We supply pipework fittings to breweries, dairies and drinks plants, and they want a hand-operated hygienic butterfly valve for 2 inch lines.
The maker has machining, sheet metal, welding and polishing shops, and regular suppliers of castings, forgings, plastic and rubber parts, springs and standard fasteners.

1. Volume: 5,000 valves a year.
2. Both ends join 2 inch clamp ferrules to ASME BPE / ISO 2852, 64 mm across, on tube of 50.8 x 1.65 mm (bore 47.5 mm). Existing lines leave 76 mm face to face. Clamps and gaskets belong to the line.
3. It shuts tight against 11 bar from either side, and holds 11 bar when open.
4. It handles beer, milk, water and cleaning liquor at 90 °C, with steam at up to 130 °C. It is cleaned in place. Wetted metal is Ra 0.8 µm or finer.
5. When open, it passes soft pieces of 15 mm.
6. A quarter turn either way takes it from open to shut. It stays where it is set: open, shut, and in at least three flowing positions between, within 2 degrees.
7. One operator works it with one hand: at most 180 N on the handle after a long shutdown, and at most 40 N to free it for moving.
8. It survives a 200 N sideways pull on the handle while set, and a full hand grip of 250 N.
9. The body is at most 110 mm across. Nothing stands more than 115 mm above the pipe's axis, and the handle sweeps a radius of at most 190 mm.
10. It weighs at most 2 kg, as it hangs in the line.
11. Wearing parts last a year between planned changes, and are changed with ordinary hand tools.

# The design

**What the line and the hand ask for**

At 11 bar the shut disc carries 1.1 MPa x 1,772 mm² = 1.95 kN, or about 975 N on each stem bearing. A rubber seat that has stood shut and dry may need up to 20 N m to break free. That is an estimate still to be tested. With a whole hand on the arm, its centre lies about 125 mm from the stem, so 20 N m means 160 N.

The abuse case is a hand slid outward to 135 mm: 200 N there puts 27 N m into whatever holds the setting.

**A disc that grows its own stems**

A separate 14 mm shaft through the disc needs a band about 20 mm thick across the bore. That leaves (47.5 - 20) / 2 = 13.75 mm on each side, too little for the 15 mm pieces, and it puts joints in the product. I make disc and stems in one piece, with a 7 mm centre. The passage on each side is then about 20 mm.

In 316L I allow 120 MPa, 0.6 of yield. Bending across the middle is 975 N x 30 mm = 29 N m on a section of about 290 mm³, or 100 MPa. A 6 mm centre would reach about 125 MPa.

**A body that opens around it**

Disc and stems span 120 mm, so they cannot enter a one-piece body through a 47.5 mm bore. The body therefore splits at the stem's axis into two identical halves. Each has a 99 mm flange 11 mm thick, half the seat's recess, half of each stem bore and one ferrule 38 mm from the joint.

Pressure over the 60 mm recess parts the halves with 3.1 kN, shared by four M8 screws on a circle of 84 mm. They sit at 45 degrees to the stem, clear of its bores.

**Rubber squeezed by steel, not by the fitter**

EPDM suits hot caustic but swells in milk fat, so the seat is FKM. The flanges close until steel meets steel, so the machined sizes set every squeeze:

- Body faces: 20.6 mm of rubber goes into 18 mm, 13%.
- Disc rim: a 49 mm ball in a 47.5 mm bore takes 0.75 mm from a 6.25 mm wall, 12%.
- Stem shoulders: they press 1 mm into the seat's flats, at every angle.
- Stem collars: 1.2 mm of wall goes into 1.05 mm, 12%.
- Beside the stems the rubber is thin. I relieve the seat's faces there by 0.8 mm, which holds the squeeze to 27%.

An outer rib 22 mm wide lies in a 24 mm groove. It anchors the seat and leaves room to bulge.

Stainless stems in a stainless body would gall, so each runs in a PVDF bush outside the seal. On the short stem, 975 N / (13.9 x 13.3 mm) is 5.3 MPa, against about 10 MPa that PVDF bears lastingly.

**Holding the set angle**

A sprung ball detent is simple. To hold 27 N m at a radius of 20 mm on 45 degree flanks it needs about 1,350 N of spring, and the operator would fight that at every click. A positive tooth holds without such a spring, so a trigger under the handle swings a tooth into a notched plate. Thirteen notches at 15 degrees cover open and shut both ways. Two lugs carry the plate's torque into the flanges.

Mid-tooth, at 18.8 mm, 27 N m is 1.44 kN. On a plate tooth 2.56 mm wide and 5 mm thick, that force 1.9 mm from the root gives about 500 MPa. Annealed 316L would yield, so plate, trigger and the handle's core are 17-4PH, aged, with a limit near 580 MPa.

The flanks slope 7.5 degrees, under the 8.5 degrees at which friction of 0.15 lets go. The tooth wedges without play, 0.5 mm clear of the root. Half a degree past the end notches the handle's core meets a stop on the plate, so the tooth can always enter.

**A plastic arm on a steel core**

A handle of this shape in steel would weigh nearly six times as much as in plastic. I mould a hollow channel in PA6-GF30 with walls of about 3 mm, reaching 167 mm from the stem. Inside the hub, a 17-4PH insert takes the 12 mm square of the stem, guides the trigger's nose with 0.2 mm of play and carries the pivot pin.

Treated as an 11.95 mm round with a 5 mm hole, the square sees 62 MPa of shear at 20 N m, equivalent to 107 MPa. A sleeve on the insert passes through the handle's floor, so the M5 screw clamps steel on steel.

**Making 5,000 sets**

- *Body halves and discs:* drop forged, annealed, machined and polished. A half cut from 99 mm bar would lose about three quarters of it as chips. Forging asks for draft and machining stock.
- *Plate, insert and trigger:* investment cast, as notches, lugs and forks come with the casting. Gates are milled off, and mating faces and holes are cut.
- *Seat:* compression moulded, with the core parting beside the sealing band.
- *Bushes:* turned from rod, as a thin bearing wall should have no draft.
- *Handle:* injection moulded, open underneath, with two slides for the pin holes.
- *Spring:* coiled from 1.5 mm stainless wire.
- *Bought:* screws, nuts, washers, two spring pins and a push-in cap.

**Putting it together**

Grease the seat, feed the long stem through one hole and stretch the other over the short stem. Slide on the bushes, turn the disc to open and lay the group in one half. Add the other half and tighten crosswise until the faces meet. Drop on the plate, lugs astride the flanges. Fit insert, anchor pin, spring, trigger and pivot pin in the handle. Squeeze the trigger, push the handle onto the square, then fit washers, screw and cap.

**Check against the brief**

1. Volume: met; each process above suits 5,000 a year.
2. Line fit: met; 64 mm ferrules, 47.5 mm bore, 76 mm face to face.
3. 11 bar: strength met when cold, with the disc at 100 MPa of 120. At 90 °C, 0.6 of yield is only about 100 MPa, so the disc needs a finer stress sum or a thicker centre. Tightness, and the creep of the bushes when hot, are to be tested.
4. Media and heat: to be tested. Hot caustic and steam are hard on FKM, so its grade must be settled with the moulder. Cleaning in place needs a trial on soiled valves. The polish of Ra 0.8 µm is to be measured.
5. Passage: met, 20 mm.
6. Settings: angles met; whether greasy flanks stay put is to be tested. Four positions flow between open and shut. The notch next to shut does not count, as about 0.15 mm of squeeze remains there. Play is 0.45 degrees at the lugs, 0.3 at the fork, 0.15 at the plate's centre and 0.4 at the square: 1.3 degrees each way.
7. Effort: 160 N on the handle, to be tested with the 20 N m. Force to free it: to be tested. The spring alone asks 7.5 to 16 N at 70 mm from the pivot, but flow or a hard knock on the handle adds friction at the tooth.
8. Abuse: missed at the arm's end, otherwise to be tested. The plate tooth sees 500 MPa of 580 with the pull at 135 mm, but 200 N x 167 mm = 33 N m brings about 620 MPa, so the plate must be thicker. The handle is estimated at 33 MPa in the arm and 50 MPa at the trigger's stop, against 66 MPa.
9. Room: met; 99 mm across, 102 mm above the axis, 167 mm of sweep.
10. Mass: met, about 1.7 kg.
11. Service: tools met, with two hex keys, a 13 mm open spanner and a screwdriver for the cap. A year's life of seat and bushes is to be tested.

Weak spots remain. If grease brings friction below about 0.13, the tooth relies on its spring, so the lock needs a wet, greasy trial, and flanks under 7.5 degrees if it slips. The handle is no step: 400 N down at 155 mm bends the stem at 62 N m / 264 mm³ = 235 MPa, beyond yield. That stays open: a 16 mm stem, with its square enlarged to match, would see about 155 MPa, under yield even at 90 °C. The nuts' corners clear the body by only 0.5 mm, so the nuts are held with an open spanner and the screws are turned.

design.py (build123d, millimetres) builds the pieces and their assembly, and ends with product, the parts list, where each made piece names the folder of its shop programs. Its other words: bodies: what moves as one, the first standing still; joins: how the copies of a body hold; joints: a tree, each at 0 in the pose drawn; after: joints that move first; holds_by: the pair that keeps a setting, or hand, or load; stops: copies that meet at the end of a range; springs: their two ends; order: each copy with the way it comes from, and how far; show: about six seconds of the product at work; stands: false if it is held, hung or bolted down; mounted: what a wall, door or bench holds; part_of: the larger machine; yearly: how many are made in a year; spec: the ratings, loads, sizes and flows of such a product; turn: leaves its place by turning.

FILE: design.py
"""Sanitary butterfly valve, 2 inch, with clamp ends and a trigger handle. The pipe lies along Y; the valve stands open."""
import math

from build123d import *


BAR, TORQUE, GRIP = 11, 20, 250  # working pressure; breakaway torque in N m; a hand's full squeeze in N

# Clamp ferrule, 2 inch, ASME BPE / ISO 2852, on tube 50.8 x 1.65
BORE_D, NECK_D, NECK_FILLET = 47.5, 50.8, 2.5
FERRULE_D, FERRULE_RIM, FERRULE_TAPER = 64, 2.85, 20
GASKET_CIRCLE, GASKET_R, GASKET_DEPTH = 56.5, 2, 1.6

# Body half; heights count from the joint face
HALF_L, FLANGE_D, FLANGE_T, EDGE = 38, 99, 11, 0.4
STEP_D, STEP_H, STEP_FILLET, CONE_H = 68, 17, 0.8, 21.5
BOLT_CIRCLE, BOLT_HOLE, BOLT_ANGLES = 84, 8.4, (45, 135, 225, 315)
BOLT_D, BOLT_L, NUT_TURNS = 8, 30, (5, 30, 30, 30)
TOP_FLAT = 48.5  # seat of the notched plate, from the pipe's axis
RECESS_D, RECESS_H = 60, 9
LOCK_W, LOCK_H = 4, 12  # groove for the seat's rib
POCKET_Y, POCKET_W = 34.5, 4  # pockets across the stem bore, for the bushes' flanges

# Seat, as moulded; the halves squeeze it to twice RECESS_H
SEAT_W, SEAT_RIB_W, SEAT_EDGE = 20.6, 22, 0.5
SEAT_HOLE, SEAT_FLAT, SEAT_FLAT_W = 13.4, 22, 18  # stem seals
SEAT_COLLAR, COLLAR_D, RELIEF, RELIEF_R = 32, 15.8, 0.8, 40

# Disc; heights count from the pipe's axis
DISC_D, RIM_T = 49, 4.5  # the rim squeezes the seat's wall by 12%
RIM_ROUND, RIM_LAND = 2, 1.2
RIM_END, RIM_RUN_OUT, RIM_STAND_OFF = 12.5, 2.5, 0.02  # the rounding runs out beside the bosses
DISC_T, FORGE_STOCK = 7, 1.2
SHOULDER, BOSS_D, BOSS_TIP, BOSS_NECK, BOSS_FILLET = 23, 17.5, 1, 19, 3
STEM_D, STEM_PLAY, STEM_FOOT, CENTRE_D, FIT = 14, 0.1, 48, 4, 0.05
STEM_END_D, LEAD_IN = 11.5, 30  # the seat's holes slide over both ends and over the flats' run-outs at this angle
SQUARE, SOCKET_L, SQUARE_L = 12, 16, 16.5  # drive square
SCREW_D, SCREW_PITCH, SCREW_L, SCREW_DEPTH, CORE_DEPTH = 5, 0.8, 16, 11, 14

# Bush; its flange backs the seat's collar and keys the halves to each other
BUSH_D, BUSH_L, BUSH_CHAMFER = 16, 15, 0.3
BUSH_FLANGE_D, BUSH_FLANGE_T, BUSH_FILLET = 18, 3.8, 0.2

# Notched plate; it, the insert and the trigger are aged 17-4PH, as the lock takes a hand's full pull on one tooth
PLATE_D, PLATE_T = 40.5, 5
PAD_H, LUG_PLAY = 2, 0.15
LUG_W, LUG_NOSE_W, LUG_H, LUG_TOP, LUG_FOOT = 19, 10, 9, 19.5, 16
EAR_R, EAR_W, EAR_Y = 25, 5.5, -4.2  # the trigger's nose would meet the ears a degree past the stops
STOP_R, STOP_H = 17, 3.5  # the stop that the insert meets, under the hub
NOTCH_STEP, NOTCH_ROOT, NOTCH_FLANK = 15, 16.9, 7.5
TOOTH_TIP, TOOTH_W = 17.4, 2  # the tooth wedges on its flanks, clear of the root
SWING, OVERTRAVEL, CAST_FILLET = 90, 0.5, 0.6  # the stops lie just past the end notches

# Handle; it, the insert and the trigger count from the stem's axis at the hub's underside
HUB_PLAY = 0.5  # over the plate
HUB_D, HUB_H, HUB_ROUND, TAPER = 41.5, 32, 7, 3
ARM_L, ARM_W, TIP_W, TIP_ROUND, BLEND_R = 169, 26.4, 22, 3.5, 42
ARM_RISE, RISE_FROM, DROOP_FROM, BACK_R, ARM_SPAN = 6, 14, 151, 200, (36, 132)
BELLY = [(21.5, 0), (87, 24), (ARM_L, 37.5)]  # the arm's lower edge
BELLY_RADII = (50, 250)
WALL, ROOM_ROUND, RIB_T, RIB_FILLET, DRAFT = 3, 3, 1.8, 0.6, 0.5
ARM_RIBS = ((73, 26), (100, 30), (128, 32))  # place and lower edge; the last stops the trigger
HUB_RIB_Z, SADDLE_Y, SADDLE_T = 4.5, 45, 2.2  # the hub's ribs clear the stop; the saddle rests on the insert's bridge
PIN_PAD_Y, PIN_PAD_L, FORK_PLAY = 34, 30, 0.1  # pads that bear on the insert's fork
PIVOT, PIVOT_D, PIVOT_HOLE = (38.5, 12), 5, 5.2  # the trigger's pin
ANCHOR, ANCHOR_D = (25, 23.5), 3  # with the pivot, it keeps the insert in the handle when that is off the valve
PIN_L, PIN_ROOM = 22, 0.5  # the pins grip the insert only; the handle's holes pass them at their free size
CAP_HOLE, CAP_D, CAP_T, PRY_W = 16, 20, 1.5, 4

# Hub insert; the screw draws the floor of its socket onto the stem's end
INSERT_D, INSERT_H, SOCKET_ROUND, SCREW_HOLE = 22, 19, 2.5, 5.5
SLEEVE_D = 9  # takes the screw's preload through the floor of the handle's well
FORK_W, FORK_L, FORK_H, FORK_ROOT, BRIDGE_L, BRIDGE_T = 17, 48, 27.5, 15, 7, 4
FORK_GAP, FORK_ROOM = 7.2, 7.6  # milled where it guides the trigger's nose, as cast above
REST_Y, REST_Z = 21, 5.2  # ledge that catches the nose 2 degrees past the locked position when the handle is off
FORK = [(0, 0), (20, 0), (FORK_L, 10.5), (FORK_L, FORK_H), (21, FORK_H), (13, INSERT_H), (0, INSERT_H)]
WASHER_D, WASHER_T, LOCK_WASHER_T = 15, 1, 1.6

# Trigger and spring; the spring gives 26 N locked and 57 N squeezed, at 590 MPa
TRIGGER_W, TRIGGER_ROUND, SQUEEZE = 7, 1.5, 16
SPRING_Y, SPRING_FOOT, SPRING_L, SPRING_FREE = 58.5, 15, 18, 22.5
SPRING_D, SPRING_WIRE, SPRING_COILS = 13, 1.5, 5
SPRING_PAD, SPIGOT_D, SPIGOT_H = 13.4, 8.5, 3
# Outline as (y, z, corner radius)
TRIGGER_BACK = [(27, 7, 2), (36.5, 19.5, 5), (49.5, SPRING_FOOT, 20), (66.5, SPRING_FOOT, 30), (88, 11, 150), (104, 9, 150), (121, 7.8, 150)]
TRIGGER_HOOK = [(149.5, 7, 5.5), (149.5, -3, 1.8), (144.5, -3, 1.8), (144.5, 1.2, 1.8)]
TRIGGER_GRIP = [(133, -0.5, 40), (122, 0.5, 40), (112, -0.1, 40), (100, 1.8, 40), (91, 2.3, 40), (67, 7.1, 60), (52, 7.3, 30), (30, 1.5, 2)]
NOSE_R, NOSE_Z, NOSE_TOP = 21.4, -5, 4.5

AXIS_Z = FLANGE_D / 2
PLATE_Z = TOP_FLAT + PAD_H
HUB_Z = PLATE_Z + PLATE_T + HUB_PLAY
STEM_TOP = HUB_Z + SOCKET_L
WASHER_Z = INSERT_H + WALL
BUSH_START = POCKET_Y - BUSH_FLANGE_T / 2
TURN = SWING + OVERTRAVEL
FERRULE_BACK = HALF_L - FERRULE_RIM - (FERRULE_D - NECK_D) / 2 * math.tan(math.radians(FERRULE_TAPER))
ON_BASE = (Align.CENTER, Align.CENTER, Align.MIN)


def tan(degrees):
    return math.tan(math.radians(degrees))


def corner(sketch, *points):
    """The sketch's vertices at these points."""
    return [sketch.vertices().sort_by_distance((*p, 0))[0] for p in points]


def make_body_half():
    """Axis Z, joint face on z = 0, stem along Y."""
    bore, neck, step, flange, ferrule = (d / 2 for d in (BORE_D, NECK_D, STEP_D, FLANGE_D, FERRULE_D))
    recess = RECESS_D / 2
    with BuildPart() as half:
        with BuildSketch(Plane.XZ) as section:
            Polygon((recess, 0), (flange, 0), (flange, FLANGE_T), (step, FLANGE_T), (step, STEP_H), (neck, CONE_H),
                    (neck, FERRULE_BACK), (ferrule, HALF_L - FERRULE_RIM), (ferrule, HALF_L), (bore, HALF_L), (bore, RECESS_H),
                    (recess - LOCK_W, RECESS_H), (recess - LOCK_W, LOCK_H), (recess, LOCK_H), align=None)
            fillet(corner(section, (neck, CONE_H), (neck, FERRULE_BACK)), NECK_FILLET)
            fillet(corner(section, (step, FLANGE_T), (step, STEP_H)), STEP_FILLET)
            fillet(corner(section, (bore, RECESS_H)), EDGE)
            chamfer(corner(section, (flange, 0), (flange, FLANGE_T), (ferrule, HALF_L), (recess, 0), (recess - LOCK_W, RECESS_H)), EDGE)
            with Locations((GASKET_CIRCLE / 2, HALF_L - GASKET_DEPTH + GASKET_R)):
                Circle(GASKET_R, mode=Mode.SUBTRACT)
        revolve(axis=Axis.Z)
        with PolarLocations(BOLT_CIRCLE / 2, len(BOLT_ANGLES), BOLT_ANGLES[0]):
            Hole(BOLT_HOLE / 2)
        with BuildSketch(Plane.XZ):  # half of the stem bore
            Circle(BUSH_D / 2)
        extrude(amount=FLANGE_D, both=True, mode=Mode.SUBTRACT)
        with BuildSketch(Plane.XZ):  # its edges are broken where they close over the seat's collars
            Trapezoid(BUSH_D + 2 * EDGE, 1, 45, align=(Align.CENTER, Align.MIN))
        extrude(amount=POCKET_Y, both=True, mode=Mode.SUBTRACT)
        with BuildSketch():
            with GridLocations(0, 2 * POCKET_Y, 1, 2):
                SlotCenterToCenter(BUSH_FLANGE_D, POCKET_W)
        extrude(amount=BUSH_FLANGE_D / 2 + FIT, mode=Mode.SUBTRACT)
        split(bisect_by=Plane.XZ.offset(-TOP_FLAT))
    return half.part


def make_seat():
    """Axis Z, stem along Y."""
    bore, outer, rib = BORE_D / 2, RECESS_D / 2, RECESS_D / 2 - LOCK_W
    with BuildPart() as seat:
        with BuildSketch(Plane.XZ) as section:
            side = [(bore, SEAT_W / 2), (rib, SEAT_W / 2), (rib + (SEAT_RIB_W - SEAT_W) / 2, SEAT_RIB_W / 2), (outer, SEAT_RIB_W / 2)]
            Polygon(*((r, -z) for r, z in side), *side[::-1], align=None)
            fillet(section.vertices(), SEAT_EDGE)
        revolve(axis=Axis.Z)
        with BuildPart():  # the disc's shoulders press on these
            with BuildSketch(Plane.YZ):
                Polygon((SEAT_FLAT, -SEAT_FLAT_W / 2), (bore + 1, -SEAT_W / 2), (bore + 1, SEAT_W / 2), (SEAT_FLAT, SEAT_FLAT_W / 2), align=None)
                mirror(about=Plane.YZ)
            extrude(amount=SEAT_FLAT_W / 2, both=True)
        for way in (1, -1):  # collars, squeezed between the stems and their bores
            with BuildSketch(Plane.XZ.offset(way * SEAT_COLLAR)):
                Circle(COLLAR_D / 2)
            extrude(amount=way * (rib - SEAT_COLLAR))
            chamfer(seat.faces().sort_by(Axis.Y, reverse=way < 0)[0].edges(), RELIEF)
        with BuildSketch(Plane.XZ):  # stem holes; the faces are relieved beside them, where the rubber is thin
            Circle(SEAT_HOLE / 2)
            with GridLocations(0, SEAT_W + 2 * (RELIEF_R - RELIEF), 1, 2):
                Circle(RELIEF_R)
        extrude(amount=SEAT_COLLAR, both=True, mode=Mode.SUBTRACT)
    return seat.part


def disc_forging(skin=0):
    """A lens with a round rim, and cones that lead into the rough stems; skin is stock for polishing. Stem along Z, faces toward X."""
    rim, edge, boss = DISC_D / 2 + FORGE_STOCK, RIM_T / 2 + skin, BOSS_D / 2 + skin
    with BuildPart() as forging:
        with BuildSketch() as lens:
            with BuildLine():
                face = TangentArc((DISC_T / 2 + skin, 0), (edge, rim), tangent=(0, 1))
                Polyline(face @ 1, (0, rim), (0, 0), face @ 0)
            make_face()
            fillet(corner(lens, (edge, rim)), edge - 0.1)
            mirror(about=Plane.YZ)
        revolve(axis=Axis.X)
        for way, end in ((1, STEM_TOP), (-1, STEM_FOOT)):
            with BuildSketch(Plane.XZ) as stem:
                neck, tip = (boss, way * BOSS_NECK), (boss, way * (end + FORGE_STOCK))
                Polygon((0, way * (BOSS_TIP - 2 * skin)), neck, tip, (0, way * (end + 2 * FORGE_STOCK)), align=None)
                fillet(corner(stem, neck), 8)
                fillet(corner(stem, tip), 1.5)
            revolve(axis=Axis.Z)
            fillet(forging.edges(Select.NEW), BOSS_FILLET)
    return forging.part


def rim_outline():
    """The line along which the rim is rounded, with the stem along Y."""
    with BuildSketch() as outline:
        Circle(DISC_D / 2 + RIM_STAND_OFF)
        Rectangle(2 * RIM_END, 3 * STEM_TOP)
        fillet([v for v in outline.vertices() if abs(v.Y) < DISC_D and abs(v.X) < DISC_D / 2], RIM_RUN_OUT)
    return outline.sketch


def make_disc():
    stem, flat, end = (STEM_D - STEM_PLAY) / 2, (SQUARE - FIT) / 2, STEM_END_D / 2
    lead, foot = (stem - end) / tan(LEAD_IN), STEM_TOP - SQUARE_L
    with BuildPart() as disc:
        add(disc_forging())
        with BuildSketch(Plane.XZ):  # the rim is part of a ball, with flat shoulders at the stems
            Circle(DISC_D / 2)
            Rectangle(DISC_D, 2 * SHOULDER, mode=Mode.INTERSECT)
            Polygon((0, -STEM_FOOT), (end, -STEM_FOOT), (stem, lead - STEM_FOOT), (stem, STEM_TOP - lead), (end, STEM_TOP), (0, STEM_TOP), align=None)
            split(bisect_by=Plane.YZ)
        revolve(axis=Axis.Z, mode=Mode.INTERSECT)
        with BuildPart(mode=Mode.INTERSECT) as rounded:  # both edges of the rim
            with BuildSketch(Plane.YZ):
                add(rim_outline())
            extrude(amount=RIM_LAND / 2 + RIM_ROUND, both=True)
            fillet([e for f in rounded.faces().filter_by(Axis.X) for e in f.edges()], RIM_ROUND)
            extrude(rounded.faces().filter_by(Axis.X), amount=BOSS_D)
        with BuildSketch(Plane.XZ):  # the square's flats, which run out in ramps
            Polygon((flat, STEM_TOP), (flat, foot), (flat + 2, foot - 2 / tan(LEAD_IN)), (flat + 2, STEM_TOP), align=None)
        cut = extrude(amount=STEM_D, both=True, mode=Mode.PRIVATE)
        with PolarLocations(0, 4):
            add(cut, mode=Mode.SUBTRACT)
        with Locations((0, 0, STEM_TOP)):
            Hole(SCREW_D / 2, SCREW_DEPTH)
            Hole((SCREW_D - SCREW_PITCH) / 2, CORE_DEPTH)
        with Locations((0, 0, -STEM_FOOT)):
            Cone(CENTRE_D / 2, 0, CENTRE_D / 2 / tan(30), align=ON_BASE, mode=Mode.SUBTRACT)
    return disc.part


def make_bush():
    """The flange's face lies on z = 0."""
    bore, sleeve, flange = STEM_D / 2, (BUSH_D - FIT) / 2, BUSH_FLANGE_D / 2
    with BuildPart() as bush:
        with BuildSketch(Plane.XZ) as section:
            Polygon((bore, 0), (flange, 0), (flange, BUSH_FLANGE_T), (sleeve, BUSH_FLANGE_T), (sleeve, BUSH_L), (bore, BUSH_L), align=None)
            chamfer(corner(section, (sleeve, BUSH_L), (flange, BUSH_FLANGE_T)), BUSH_CHAMFER)
            fillet(corner(section, (sleeve, BUSH_FLANGE_T)), BUSH_FILLET)
        revolve(axis=Axis.Z)
    return bush.part


def wedge(start, reach):
    """Outline of a notch, or of the tooth that enters it, along Y; both have the same flanks."""
    side = [(TOOTH_W / 2 + (y - TOOTH_TIP) * tan(NOTCH_FLANK), y) for y in (start, start + reach)]
    with BuildSketch() as outline:
        Polygon(*side, *((-x, y) for x, y in side[::-1]), align=None)
        fillet(outline.vertices().group_by(Axis.Y)[0], CAST_FILLET)
    return outline.sketch


def plate_casting(gap, pad):
    """Underside on z = 0, notches toward +Y."""
    notch = wedge(NOTCH_ROOT, 4)
    with BuildPart() as plate:
        with BuildSketch() as outline:
            Circle(PLATE_D / 2)
            with Locations((0, EAR_Y)):
                Rectangle(2 * EAR_R, EAR_W, align=(Align.CENTER, Align.MAX))
            fillet([v for v in outline.vertices() if abs(v.X) > PLATE_D / 2 or v.Y < -EAR_W], 1)
        extrude(amount=PLATE_T)
        fillet(plate.edges().group_by(Axis.Z)[0] + plate.edges().group_by(Axis.Z)[-1], CAST_FILLET)
        with BuildSketch():
            with PolarLocations(0, 2 * SWING // NOTCH_STEP + 1, -SWING, 2 * SWING, endpoint=True):
                add(notch)
        extrude(amount=PLATE_T, mode=Mode.SUBTRACT)
        with BuildSketch(Plane.XY.offset(PLATE_T)) as stop:  # its two ends lie flat against the sides of the insert's fork
            Circle(STOP_R)
            Circle(INSERT_D / 2 + 1, mode=Mode.SUBTRACT)
            with PolarLocations(0, 2, -TURN, 2 * TURN, endpoint=True), Locations((0, -FORK_W / 2)):
                Rectangle(FORK_W, 2 * PLATE_D, align=(Align.CENTER, Align.MIN), mode=Mode.SUBTRACT)
            split(bisect_by=Plane.XZ)
            fillet(stop.vertices(), CAST_FILLET)
        extrude(amount=STOP_H)
        fillet(plate.edges(Select.LAST).group_by(Axis.Z)[0], CAST_FILLET)
        with BuildPart():  # lugs astride the flanges
            with BuildSketch():
                side = [(LUG_NOSE_W / 2, -LUG_TOP), (LUG_W / 2, -FLANGE_T - 1), (LUG_W / 2, FLANGE_T + 1), (LUG_NOSE_W / 2, LUG_TOP)]
                Polygon(*side, *((-x, -y) for x, y in side), align=None)
            extrude(amount=-LUG_H)
            with BuildSketch(Plane.YZ):
                Polygon((-LUG_TOP, 0), (-LUG_FOOT, -LUG_H), (-gap / 2, -LUG_H), (-gap / 2, -pad), (gap / 2, -pad),
                        (gap / 2, -LUG_H), (LUG_FOOT, -LUG_H), (LUG_FOOT, 0), align=None)
            extrude(amount=LUG_W, both=True, mode=Mode.INTERSECT)
    return plate.part


def make_notched_plate():
    with BuildPart() as plate:
        add(plate_casting(2 * FLANGE_T + LUG_PLAY, PAD_H))
        Hole(STEM_D / 2)
    return plate.part


def top_z(y):
    """Height of the arm's back."""
    return HUB_H + (y - RISE_FROM) * tan(ARM_RISE)


def handle_blank(inset, radius):
    """Hub and arm, solid and not yet cut away underneath; inset gives the room inside."""
    with BuildPart() as blank:
        with BuildSketch() as plan:
            Circle(HUB_D / 2 - inset)
            side = [(ARM_W / 2 - inset, 0), (TIP_W / 2 - inset, ARM_L - inset)]
            Polygon(*side, *((-x, y) for x, y in side[::-1]), align=None)
            fillet([v for v in plan.vertices() if 1 < v.Y < HUB_D], BLEND_R + inset)
        extrude(amount=top_z(ARM_L), taper=TAPER)
        with BuildSketch(Plane.YZ) as back:
            rise, droop = (RISE_FROM, HUB_H - inset), (DROOP_FROM, top_z(DROOP_FROM) - inset)
            Polygon((-HUB_D, 0), (ARM_L + 5, 0), (ARM_L + 5, droop[1]), droop, rise, (-HUB_D, rise[1]), align=None)
            fillet(corner(back, rise, droop), BACK_R)
        extrude(amount=HUB_D, both=True, mode=Mode.INTERSECT)
        top = [f for f in blank.faces() if f.normal_at().Z > 0.9]
        rim = ShapeList(e for f in top for e in f.edges() if sum(e in g.edges() for g in top) == 1)
        fillet(rim.sort_by(Axis.Y)[:-1], radius)
    return blank.part


def beneath(line, radii=()):
    """All that lies under a side outline."""
    with BuildPart() as below:
        with BuildSketch(Plane.YZ) as side:
            Polygon((-100, -100), (300, -100), (300, line[-1][1]), *line[::-1], (-100, line[0][1]), align=None)
            for point, radius in zip(line, radii):
                fillet(corner(side, point), radius)
        extrude(amount=100, both=True)
    return below.part


def handle_skin():
    """The handle's outside: the rounding of its edges dwindles from the hub to the tip."""
    head = handle_blank(0, HUB_ROUND).split(Plane.XZ.offset(-ARM_SPAN[0]))
    tip = handle_blank(0, TIP_ROUND).split(Plane.XZ.offset(-ARM_SPAN[1]), Keep.BOTTOM)
    with BuildPart() as skin:
        add(head)
        loft([head.faces().sort_by(Axis.Y)[-1], tip.faces().sort_by(Axis.Y)[0]], ruled=True)
        add(tip)
        end = skin.faces().sort_by(Axis.Y)[-1]
        fillet(end.edges().sort_by(Axis.Z)[1:], 1)
    return skin.part


def trigger_room():
    """Cuts the last rib to the slope of the squeezed trigger's back."""
    start, end = (Vector(PIVOT) + (Vector(p[:2]) - Vector(PIVOT)).rotate(Axis.Z, SQUEEZE) for p in (TRIGGER_BACK[-1], TRIGGER_HOOK[0]))
    with BuildPart() as room:
        with BuildSketch(Plane.YZ):
            Polygon((start.X, 0), (end.X, 0), (end.X, end.Y), (start.X, start.Y), align=None)
        extrude(amount=TRIGGER_W / 2 + 2, both=True)
    return room.part


def handle_room():
    """The hollow under the hub and the arm, less the screw's well, the ribs, the pads and the spring's seat."""
    with BuildPart() as room:
        add(handle_blank(WALL, ROOM_ROUND))
        with BuildSketch(Plane.XY.offset(HUB_H)):  # ribs that centre the hub on the insert
            with PolarLocations(INSERT_D / 2 - 0.1, 3, 180, 180, endpoint=True):
                Rectangle(HUB_D / 2, RIB_T, align=(Align.MIN, Align.CENTER))
        extrude(amount=HUB_RIB_Z - HUB_H, taper=DRAFT, mode=Mode.SUBTRACT)
        fillet(room.edges(Select.NEW), RIB_FILLET)
        with Locations((0, 0, INSERT_H)):  # the well, whose floor lies on the insert
            Cone(INSERT_D / 2 + 0.2, INSERT_D / 2 + 0.35, HUB_H - INSERT_H, align=ON_BASE, mode=Mode.SUBTRACT)
        with BuildSketch(Plane.XY.offset(top_z(SADDLE_Y))):
            with Locations((0, SADDLE_Y)):
                Rectangle(ARM_W, SADDLE_T)
        extrude(amount=FORK_H - top_z(SADDLE_Y), taper=DRAFT, mode=Mode.SUBTRACT)
        fillet([e for e in room.edges(Select.NEW) if e.center().Z > FORK_H + 0.1], RIB_FILLET)
        for y, z in ARM_RIBS:
            with BuildSketch(Plane.XY.offset(top_z(y))):
                with Locations((0, y)):
                    Rectangle(ARM_W, RIB_T)
            extrude(amount=z - top_z(y), taper=DRAFT, mode=Mode.SUBTRACT)
            fillet(room.edges(Select.NEW), RIB_FILLET)
        with BuildSketch(Plane.XY.offset(HUB_H)):
            with GridLocations(FORK_W + 2 * (FORK_PLAY - HUB_H * tan(TAPER)) + ARM_W, 0, 2, 1), Locations((0, PIN_PAD_Y)):
                Rectangle(ARM_W, PIN_PAD_L)
        extrude(amount=-HUB_H - 1, taper=TAPER, mode=Mode.SUBTRACT)
        seat = SPRING_FOOT + SPRING_L
        with Locations((0, SPRING_Y, seat)):
            Cone(SPRING_PAD / 2, SPRING_PAD / 2 + 0.1, WALL, align=ON_BASE, mode=Mode.SUBTRACT)
        with Locations((0, SPRING_Y, seat - SPIGOT_H)):
            Cone(SPIGOT_D / 2 - 0.1, SPIGOT_D / 2, SPIGOT_H, align=ON_BASE, mode=Mode.SUBTRACT)
            Cone(SPIGOT_D / 2 - 1.4, SPIGOT_D / 2 - 1.5, SPIGOT_H + 0.5, align=ON_BASE)
    return room.part


def pin_holes(room=0, reach=HUB_D):
    with BuildPart() as holes:
        with BuildSketch(Plane.YZ):
            for at, d in ((PIVOT, PIVOT_D), (ANCHOR, ANCHOR_D)):
                with Locations(at):
                    Circle((d + room) / 2)
        extrude(amount=reach, both=True)
    return holes.part


def screw_well():
    """The well for the screw and its washers, with a recess for the cap and a notch to prise it out."""
    depth = HUB_H - CAP_T - WASHER_Z
    with BuildPart() as well:
        with Locations((0, 0, HUB_H - CAP_T)):
            Cone(CAP_D / 2 + 0.1, CAP_D / 2 + 0.2, 2 * CAP_T, align=ON_BASE)
            with Locations((0, CAP_D / 2)):
                Cone(PRY_W / 2, PRY_W / 2 + 0.1, 2 * CAP_T, align=ON_BASE)
        with Locations((0, 0, WASHER_Z)):
            Cone(CAP_HOLE / 2 - depth * tan(DRAFT), CAP_HOLE / 2, depth, align=ON_BASE)
        with Locations((0, 0, INSERT_H)):
            Cone(SLEEVE_D / 2 + CAST_FILLET + 0.1, SLEEVE_D / 2 + 0.15, WALL, align=ON_BASE)
    return well.part


def make_handle():
    """Stem's axis Z, arm along +Y."""
    with BuildPart() as handle:
        add(handle_skin())
        for cut in (handle_room(), beneath(BELLY, BELLY_RADII), trigger_room(), pin_holes(PIN_ROOM), screw_well()):
            add(cut, mode=Mode.SUBTRACT)
    return handle.part


def fork_slot(stock=0):
    """Room for the trigger between the fork's cheeks, under the ledge and the bridge; stock is left on the faces that guide the nose."""
    with BuildPart() as slot:
        with BuildSketch():
            with Locations((0, FORK_ROOT + stock)):
                RectangleRounded(FORK_GAP - 2 * stock, FORK_L, SOCKET_ROUND, align=(Align.CENTER, Align.MIN))
        extrude(amount=REST_Z)
        with BuildSketch(Plane.YZ):
            under, back = FORK_H - BRIDGE_T, FORK_L - BRIDGE_L
            Polygon((REST_Y, REST_Z), (FORK_L, REST_Z), (FORK_L, under), (back, under), (back, FORK_H), (INSERT_D / 2 + 1, FORK_H),
                    (INSERT_D / 2 + 1, INSERT_H), (REST_Y, REST_Z + BRIDGE_T), align=None)
        extrude(amount=FORK_ROOM / 2, both=True)
    return slot.part


def insert_casting(stock=0):
    with BuildPart() as casting:
        with BuildSketch(Plane.YZ) as side:
            Polygon(*FORK, align=None)
            fillet(corner(side, *FORK[3:6]), 1.5)
        extrude(amount=FORK_W, both=True)
        with BuildSketch(Plane.XZ):  # the cheeks lean in as the handle's walls do
            Trapezoid(FORK_W, HUB_H, 90 - TAPER, align=(Align.CENTER, Align.MIN))
        extrude(amount=-ARM_L, mode=Mode.INTERSECT)
        Cylinder(INSERT_D / 2, INSERT_H, align=ON_BASE)
        Cylinder(SLEEVE_D / 2, WASHER_Z, align=ON_BASE)
        fillet(casting.edges(Select.LAST).sort_by(Axis.Z)[0], CAST_FILLET)
        add(fork_slot(stock), mode=Mode.SUBTRACT)
    return casting.part


def make_hub_insert():
    with BuildPart() as insert:
        add(insert_casting())
        with BuildSketch():
            RectangleRounded(SQUARE, SQUARE, SOCKET_ROUND)
        extrude(amount=SOCKET_L, mode=Mode.SUBTRACT)
        Hole(SCREW_HOLE / 2)
        add(pin_holes(), mode=Mode.SUBTRACT)
    return insert.part


def on_nose(z):
    """The point of the nose's arc, which is struck from the pivot, at height z."""
    return PIVOT[0] - math.sqrt(NOSE_R ** 2 - (PIVOT[1] - z) ** 2), z


def trigger_casting():
    (y, z), tooth = PIVOT, wedge(TOOTH_TIP, 10)
    with BuildPart() as trigger:
        with BuildSketch(Plane.YZ) as lever:
            outline = TRIGGER_BACK + TRIGGER_HOOK + TRIGGER_GRIP
            Polygon(*(point[:2] for point in outline), align=None)
            for *point, radius in outline:
                fillet(corner(lever, point), radius)
        extrude(amount=TRIGGER_W / 2, both=True)
        fillet([e for f in trigger.faces().filter_by(Axis.X) for e in f.edges()], TRIGGER_ROUND)
        with BuildSketch(Plane.YZ):  # the nose, which the fork guides
            with BuildLine():
                RadiusArc(on_nose(NOSE_Z), on_nose(NOSE_TOP), NOSE_R)
                Polyline(on_nose(NOSE_TOP), (REST_Y + 1, NOSE_TOP), (y - 3, z + 3), (y, z - 5), (on_nose(NOSE_Z)[0] + 1.5, NOSE_Z), on_nose(NOSE_Z))
            make_face()
        extrude(amount=TRIGGER_W / 2, both=True)
        with BuildPart():  # the tooth
            with BuildSketch(Plane.YZ):
                Polygon((TOOTH_TIP, NOSE_Z), (on_nose(NOSE_Z)[0] + 1, NOSE_Z), (TOOTH_TIP + 3, NOSE_TOP), (TOOTH_TIP, -HUB_PLAY), align=None)
            extrude(amount=TRIGGER_W / 2, both=True)
            with BuildSketch():
                add(tooth)
            extrude(amount=HUB_H, both=True, mode=Mode.INTERSECT)
        with BuildSketch(Plane.YZ.shift_origin((0, SPRING_Y, SPRING_FOOT))) as seat:  # the spring's seat and spigot
            pad, spigot = SPRING_PAD / 2, SPIGOT_D / 2
            Polygon((0, -SPIGOT_H - 2), (pad, -SPIGOT_H + 1), (pad, 0), (spigot, 0), (spigot - 1, SPIGOT_H), (0, SPIGOT_H), align=None)
            fillet(corner(seat, (spigot, 0)), CAST_FILLET)
        revolve(axis=Axis((0, SPRING_Y, 0), (0, 0, 1)))
    return trigger.part


def make_trigger():
    with BuildPart() as trigger:
        add(trigger_casting())
        with Locations(Plane.YZ * Pos(*PIVOT)):
            Hole(PIVOT_HOLE / 2)
    return trigger.part


def make_spring():
    with BuildPart() as spring:
        Cylinder(SPRING_D / 2, SPRING_L, align=ON_BASE)
        Hole(SPRING_D / 2 - SPRING_WIRE)
    return spring.part


def make_socket_screw(d, length):
    """ISO 4762."""
    head_d, key = {5: (8.5, 4), 8: (13, 6)}[d]
    with BuildPart() as screw:
        Cylinder(head_d / 2, d, align=ON_BASE)
        Cylinder(d / 2, length, align=(Align.CENTER, Align.CENTER, Align.MAX))
        chamfer(screw.edges().group_by(Axis.Z)[-1], d / 12)
        chamfer(screw.edges().group_by(Axis.Z)[0], 0.6)
        with BuildSketch(Plane.XY.offset(d)):
            RegularPolygon(key / 2, 6, major_radius=False)
        extrude(amount=-0.55 * d, mode=Mode.SUBTRACT)
    return screw.part


def make_nut(d=BOLT_D, flats=13, height=6.8):
    """ISO 4032."""
    with BuildPart() as nut:
        Cylinder(flats / 2 + 1.1, height, align=ON_BASE)
        chamfer(nut.edges().filter_by(GeomType.CIRCLE), 0.8, 1.1)
        with BuildSketch():
            RegularPolygon(flats / 2, 6, major_radius=False)
            Circle(d / 2, mode=Mode.SUBTRACT)
        extrude(amount=height, mode=Mode.INTERSECT)
        chamfer(nut.edges().filter_by(GeomType.CIRCLE).group_by(SortBy.RADIUS)[0], EDGE)
    return nut.part


def make_washer():
    """ISO 7093, M5."""
    with BuildPart() as washer:
        Cylinder(WASHER_D / 2, WASHER_T, align=ON_BASE)
        Hole(5.3 / 2)
    return washer.part


def make_lock_washer(outer=8.8):
    """DIN 7980, M5, pressed flat."""
    with BuildPart() as washer:
        Cylinder(outer / 2, LOCK_WASHER_T, align=ON_BASE)
        Hole(outer / 2 - LOCK_WASHER_T)
        with Locations((outer / 2, 0, LOCK_WASHER_T / 2)):
            Box(outer / 2, 0.3, outer, rotation=(30, 0, 0), mode=Mode.SUBTRACT)
    return washer.part


def make_spring_pin(d):
    """ISO 8752, as fitted, centred on the origin."""
    wall = d / 5
    with BuildPart() as pin:
        Cylinder(d / 2, PIN_L)
        chamfer(pin.edges().filter_by(GeomType.CIRCLE), wall, wall / 2)
        Hole(d / 2 - wall)
        with Locations((0, -d / 2)):
            Box(0.12 * d, d, PIN_L, mode=Mode.SUBTRACT)
    return pin.part


def make_cap():
    """Push-in cover cap, its two ribs as fitted; the head's underside lies on z = 0."""
    rib, shank, wall, depth = CAP_HOLE / 2, CAP_HOLE / 2 - 0.4, 1, 6
    ribs = [point for z in (-4.5, -2) for point in ((shank, z - 1), (rib, z - 0.4), (rib, z + 0.4), (shank, z + 0.4))]
    with BuildPart() as cap:
        with BuildSketch(Plane.XZ):
            Polygon((0, 0), (shank - wall, 0), (shank - wall, -depth), (shank, -depth), *ribs, (shank, 0),
                    (CAP_D / 2, 0), (CAP_D / 2, CAP_T - 0.3), (CAP_D / 2 - 2, CAP_T), (0, CAP_T), align=None)
        revolve(axis=Axis.Z)
    return cap.part


if __name__ == "__main__":
    centre = Pos(0, 0, AXIS_Z)
    near, far = centre * Rot(90, 0, 0), centre * Rot(0, 0, 180) * Rot(90, 0, 0)
    hub = Pos(0, 0, AXIS_Z + HUB_Z)
    bolt_places = [near * Pos(Vector(BOLT_CIRCLE / 2, 0).rotate(Axis.Z, a)) for a in BOLT_ANGLES]
    half, bush, bolt, nut = make_body_half(), make_bush(), make_socket_screw(BOLT_D, BOLT_L), make_nut()
    assembly = Compound(children=[
        near * half,  # Body half-1
        far * half,  # Body half-2
        near * make_seat(),  # Seat-1
        centre * make_disc(),  # Disc-1
        *[centre * Rot(a, 0, 0) * Pos(0, 0, BUSH_START) * bush for a in (0, 180)],  # Bush
        *[at * Pos(0, 0, -FLANGE_T) * Rot(180, 0, 0) * bolt for at in bolt_places],  # Body bolt
        *[at * Pos(0, 0, FLANGE_T) * Rot(0, 0, a) * nut for at, a in zip(bolt_places, NUT_TURNS)],  # Nut
        Pos(0, 0, AXIS_Z + PLATE_Z) * make_notched_plate(),  # Notched plate-1
        hub * make_handle(),  # Handle-1
        hub * make_hub_insert(),  # Hub insert-1
        hub * make_trigger(),  # Trigger-1
        hub * Pos(0, SPRING_Y, SPRING_FOOT) * make_spring(),  # Trigger spring-1
        hub * Pos(0, *PIVOT) * Rot(0, 90, 0) * make_spring_pin(PIVOT_D),  # Pivot pin-1
        hub * Pos(0, *ANCHOR) * Rot(0, 90, 0) * make_spring_pin(ANCHOR_D),  # Anchor pin-1
        hub * Pos(0, 0, WASHER_Z) * make_washer(),  # Washer-1
        hub * Pos(0, 0, WASHER_Z + WASHER_T) * make_lock_washer(),  # Lock washer-1
        hub * Pos(0, 0, WASHER_Z + WASHER_T + LOCK_WASHER_T) * make_socket_screw(SCREW_D, SCREW_L),  # Handle screw-1
        hub * Pos(0, 0, HUB_H - CAP_T) * make_cap(),  # Cap-1
    ])


def at_hub(y, z):
    return [0, y, AXIS_Z + HUB_Z + z]


product = {
    "name": "Sanitary butterfly valve, 2 inch, clamp ends, trigger handle",
    "yearly": 5000,
    "pieces": {
        "Body half": {"folder": "body_half", "material": "stainless steel 316L", "finish": "polished stainless steel"},
        "Seat": {"folder": "seat", "material": "rubber FKM", "finish": "black rubber"},
        "Disc": {"folder": "disc", "material": "stainless steel 316L", "finish": "polished stainless steel",
                 "threads": [{"male": False, "d": SCREW_D, "pitch": SCREW_PITCH, "from": [0, 0, STEM_TOP], "to": [0, 0, STEM_TOP - SCREW_DEPTH]}]},
        "Bush": {"folder": "bush", "material": "PVDF", "finish": "white plastic"},
        "Notched plate": {"folder": "notched_plate", "material": "stainless steel 17-4PH", "finish": "stainless steel"},
        "Handle": {"folder": "handle", "material": "PA6-GF30", "finish": "#1d2129 plastic"},
        "Hub insert": {"folder": "hub_insert", "material": "stainless steel 17-4PH", "finish": "stainless steel"},
        "Trigger": {"folder": "trigger", "material": "stainless steel 17-4PH", "finish": "stainless steel"},
        "Trigger spring": {"folder": "trigger_spring", "material": "stainless steel 304", "finish": "stainless steel"},
        "Body bolt": {"bought": f"ISO4762 M{BOLT_D}x{BOLT_L}", "material": "stainless steel 304", "finish": "stainless steel"},
        "Nut": {"bought": f"ISO4032 M{BOLT_D}", "material": "stainless steel 304", "finish": "stainless steel"},
        "Handle screw": {"bought": f"ISO4762 M{SCREW_D}x{SCREW_L}", "material": "stainless steel 304", "finish": "stainless steel"},
        "Washer": {"bought": "large washer ISO7093 M5, 15 x 1, A2", "material": "stainless steel 304", "finish": "stainless steel", "grams": 1.2},
        "Lock washer": {"bought": "spring lock washer M5, DIN 7980, square section, 5.1 x 8.8 x 1.6, stainless", "material": "stainless spring steel 301",
                        "finish": "stainless steel", "grams": 0.4},
        "Pivot pin": {"bought": f"slotted spring pin ISO 8752 {PIVOT_D} x {PIN_L}, stainless", "material": "stainless spring steel 301", "finish": "stainless steel", "grams": 2},
        "Anchor pin": {"bought": f"slotted spring pin ISO 8752 {ANCHOR_D} x {PIN_L}, stainless", "material": "stainless spring steel 301", "finish": "stainless steel", "grams": 0.7},
        "Cap": {"bought": "ribbed push-in cover cap for a 16 mm counterbore, flat head 20", "material": "LDPE", "finish": "#1d2129 plastic", "grams": 1},
    },
    "bodies": {
        "body": [],
        "handle": ["Disc-1", "Hub insert-1", "Handle-1", "Pivot pin-1", "Anchor pin-1", "Washer-1", "Lock washer-1", "Handle screw-1", "Cap-1", "Trigger spring-1"],
        "trigger": ["Trigger-1"],
    },
    # The pins hold by their own spring: drawn as fitted, they are 0.3 to 0.6 larger when free
    "joins": [["Pivot pin-1", "Hub insert-1", "press"], ["Anchor pin-1", "Hub insert-1", "press"], ["Cap-1", "Handle-1", "press"]],
    "joints": [
        {"name": "turn", "type": "hinge", "on": "body", "moves": "handle", "at": [0, 0, AXIS_Z], "axis": [0, 0, 1], "range": [-TURN, TURN],
         "after": {"squeeze": SQUEEZE}, "holds_by": ["Trigger-1", "Notched plate-1"]},
        {"name": "squeeze", "type": "hinge", "on": "handle", "moves": "trigger", "at": at_hub(*PIVOT), "axis": [1, 0, 0], "range": [0, SQUEEZE]},
    ],
    "stops": [
        {"joint": "turn", "at": TURN, "between": ["Hub insert-1", "Notched plate-1"]},
        {"joint": "turn", "at": -TURN, "between": ["Hub insert-1", "Notched plate-1"]},
        {"joint": "squeeze", "at": 0, "between": ["Trigger-1", "Notched plate-1"]},
        {"joint": "squeeze", "at": SQUEEZE, "between": ["Trigger-1", "Handle-1"]},
    ],
    "springs": [{"copy": "Trigger spring-1", "from": ["trigger", at_hub(SPRING_Y, SPRING_FOOT)], "to": ["handle", at_hub(SPRING_Y, SPRING_FOOT + SPRING_L)]}],
    "order": [
        {"put": ["Body half-2"]},
        {"group": "disc", "steps": [
            {"put": ["Disc-1"]},
            {"put": ["Seat-1"], "from": [0, 0, 1], "travel": 110},  # fed over the long stem, then stretched over the short one
            {"put": ["Bush-1"], "from": [0, 0, 1], "travel": 45},
            {"put": ["Bush-2"], "from": [0, 0, -1], "travel": 20}]},
        {"put": ["@disc"], "from": [0, -1, 0], "travel": 40},
        {"put": ["Body half-1"], "from": [0, -1, 0], "travel": 40},
        {"put": [f"Body bolt-{n}" for n in (1, 2, 3, 4)], "from": [0, 1, 0], "travel": 60},
        {"put": [f"Nut-{n}" for n in (1, 2, 3, 4)], "from": [0, -1, 0], "travel": 35},
        {"put": ["Notched plate-1"], "from": [0, 0, 1], "travel": 35},
        {"group": "handle", "steps": [
            {"put": ["Handle-1"]},
            {"put": ["Hub insert-1"], "from": [0, 0, -1], "travel": 35},
            {"put": ["Anchor pin-1"], "from": [1, 0, 0], "travel": 35},
            {"put": ["Trigger spring-1"], "from": [0, 0, -1], "travel": 35},
            {"put": ["Trigger-1"], "from": [0, 0, -1], "travel": 30},
            {"put": ["Pivot pin-1"], "from": [1, 0, 0], "travel": 35}]},
        {"put": ["@handle"], "from": [0, 0, 1], "travel": 30},  # with the trigger squeezed
        {"put": ["Washer-1"], "from": [0, 0, 1], "travel": 25},
        {"put": ["Lock washer-1"], "from": [0, 0, 1], "travel": 25},
        {"put": ["Handle screw-1"], "from": [0, 0, 1], "travel": 35},
        {"put": ["Cap-1"], "from": [0, 0, 1], "travel": 15},
    ],
    "show": [
        {"move": {"squeeze": SQUEEZE}, "seconds": 0.5}, {"move": {"turn": -SWING}, "seconds": 1.4}, {"move": {"squeeze": 0}, "seconds": 0.6},
        {"move": {"squeeze": SQUEEZE}, "seconds": 0.5}, {"move": {"turn": -3 * NOTCH_STEP}, "seconds": 0.8}, {"move": {"squeeze": 0}, "seconds": 0.5},
        {"move": {"squeeze": SQUEEZE}, "seconds": 0.5}, {"move": {"turn": 0}, "seconds": 0.8}, {"move": {"squeeze": 0}, "seconds": 0.5},
    ],
    "stands": False,
    "mounted": ["Body half-1", "Body half-2"],  # by the pipe line's two clamps
    "part_of": "hygienic pipe line",
    "spec": {
        "size": [FLANGE_D, round(HALF_L + ARM_L - BELLY[-1][1] * tan(TAPER)), None],
        "grams": 1660,
        "mates": [["Body half-1", "clamp ferrule 2 in (ASME BPE)"], ["Body half-2", "clamp ferrule 2 in (ASME BPE)"]],
        "work": [{"drive": "turn", "by": "hand", "out": "turn", "travel": 2 * SWING, "newtons": 1000 * TORQUE}],
        "loads": [{"in": "Body half-1", "bar": BAR}, {"in": "Body half-2", "bar": BAR}, {"joint": "turn", "newton_metres": TORQUE}, {"joint": "squeeze", "newtons": GRIP}],
        # It flows either way and shuts at both ends of the turn; bore is the clear circle on each side of the open disc
        "flows": [{"of": "water", "bar": BAR, "in": [0, 2 - HALF_L, AXIS_Z], "out": [0, HALF_L - 2, AXIS_Z], "open": {"turn": 0}, "shut": {"turn": SWING}, "bore": 18}],
    },
}
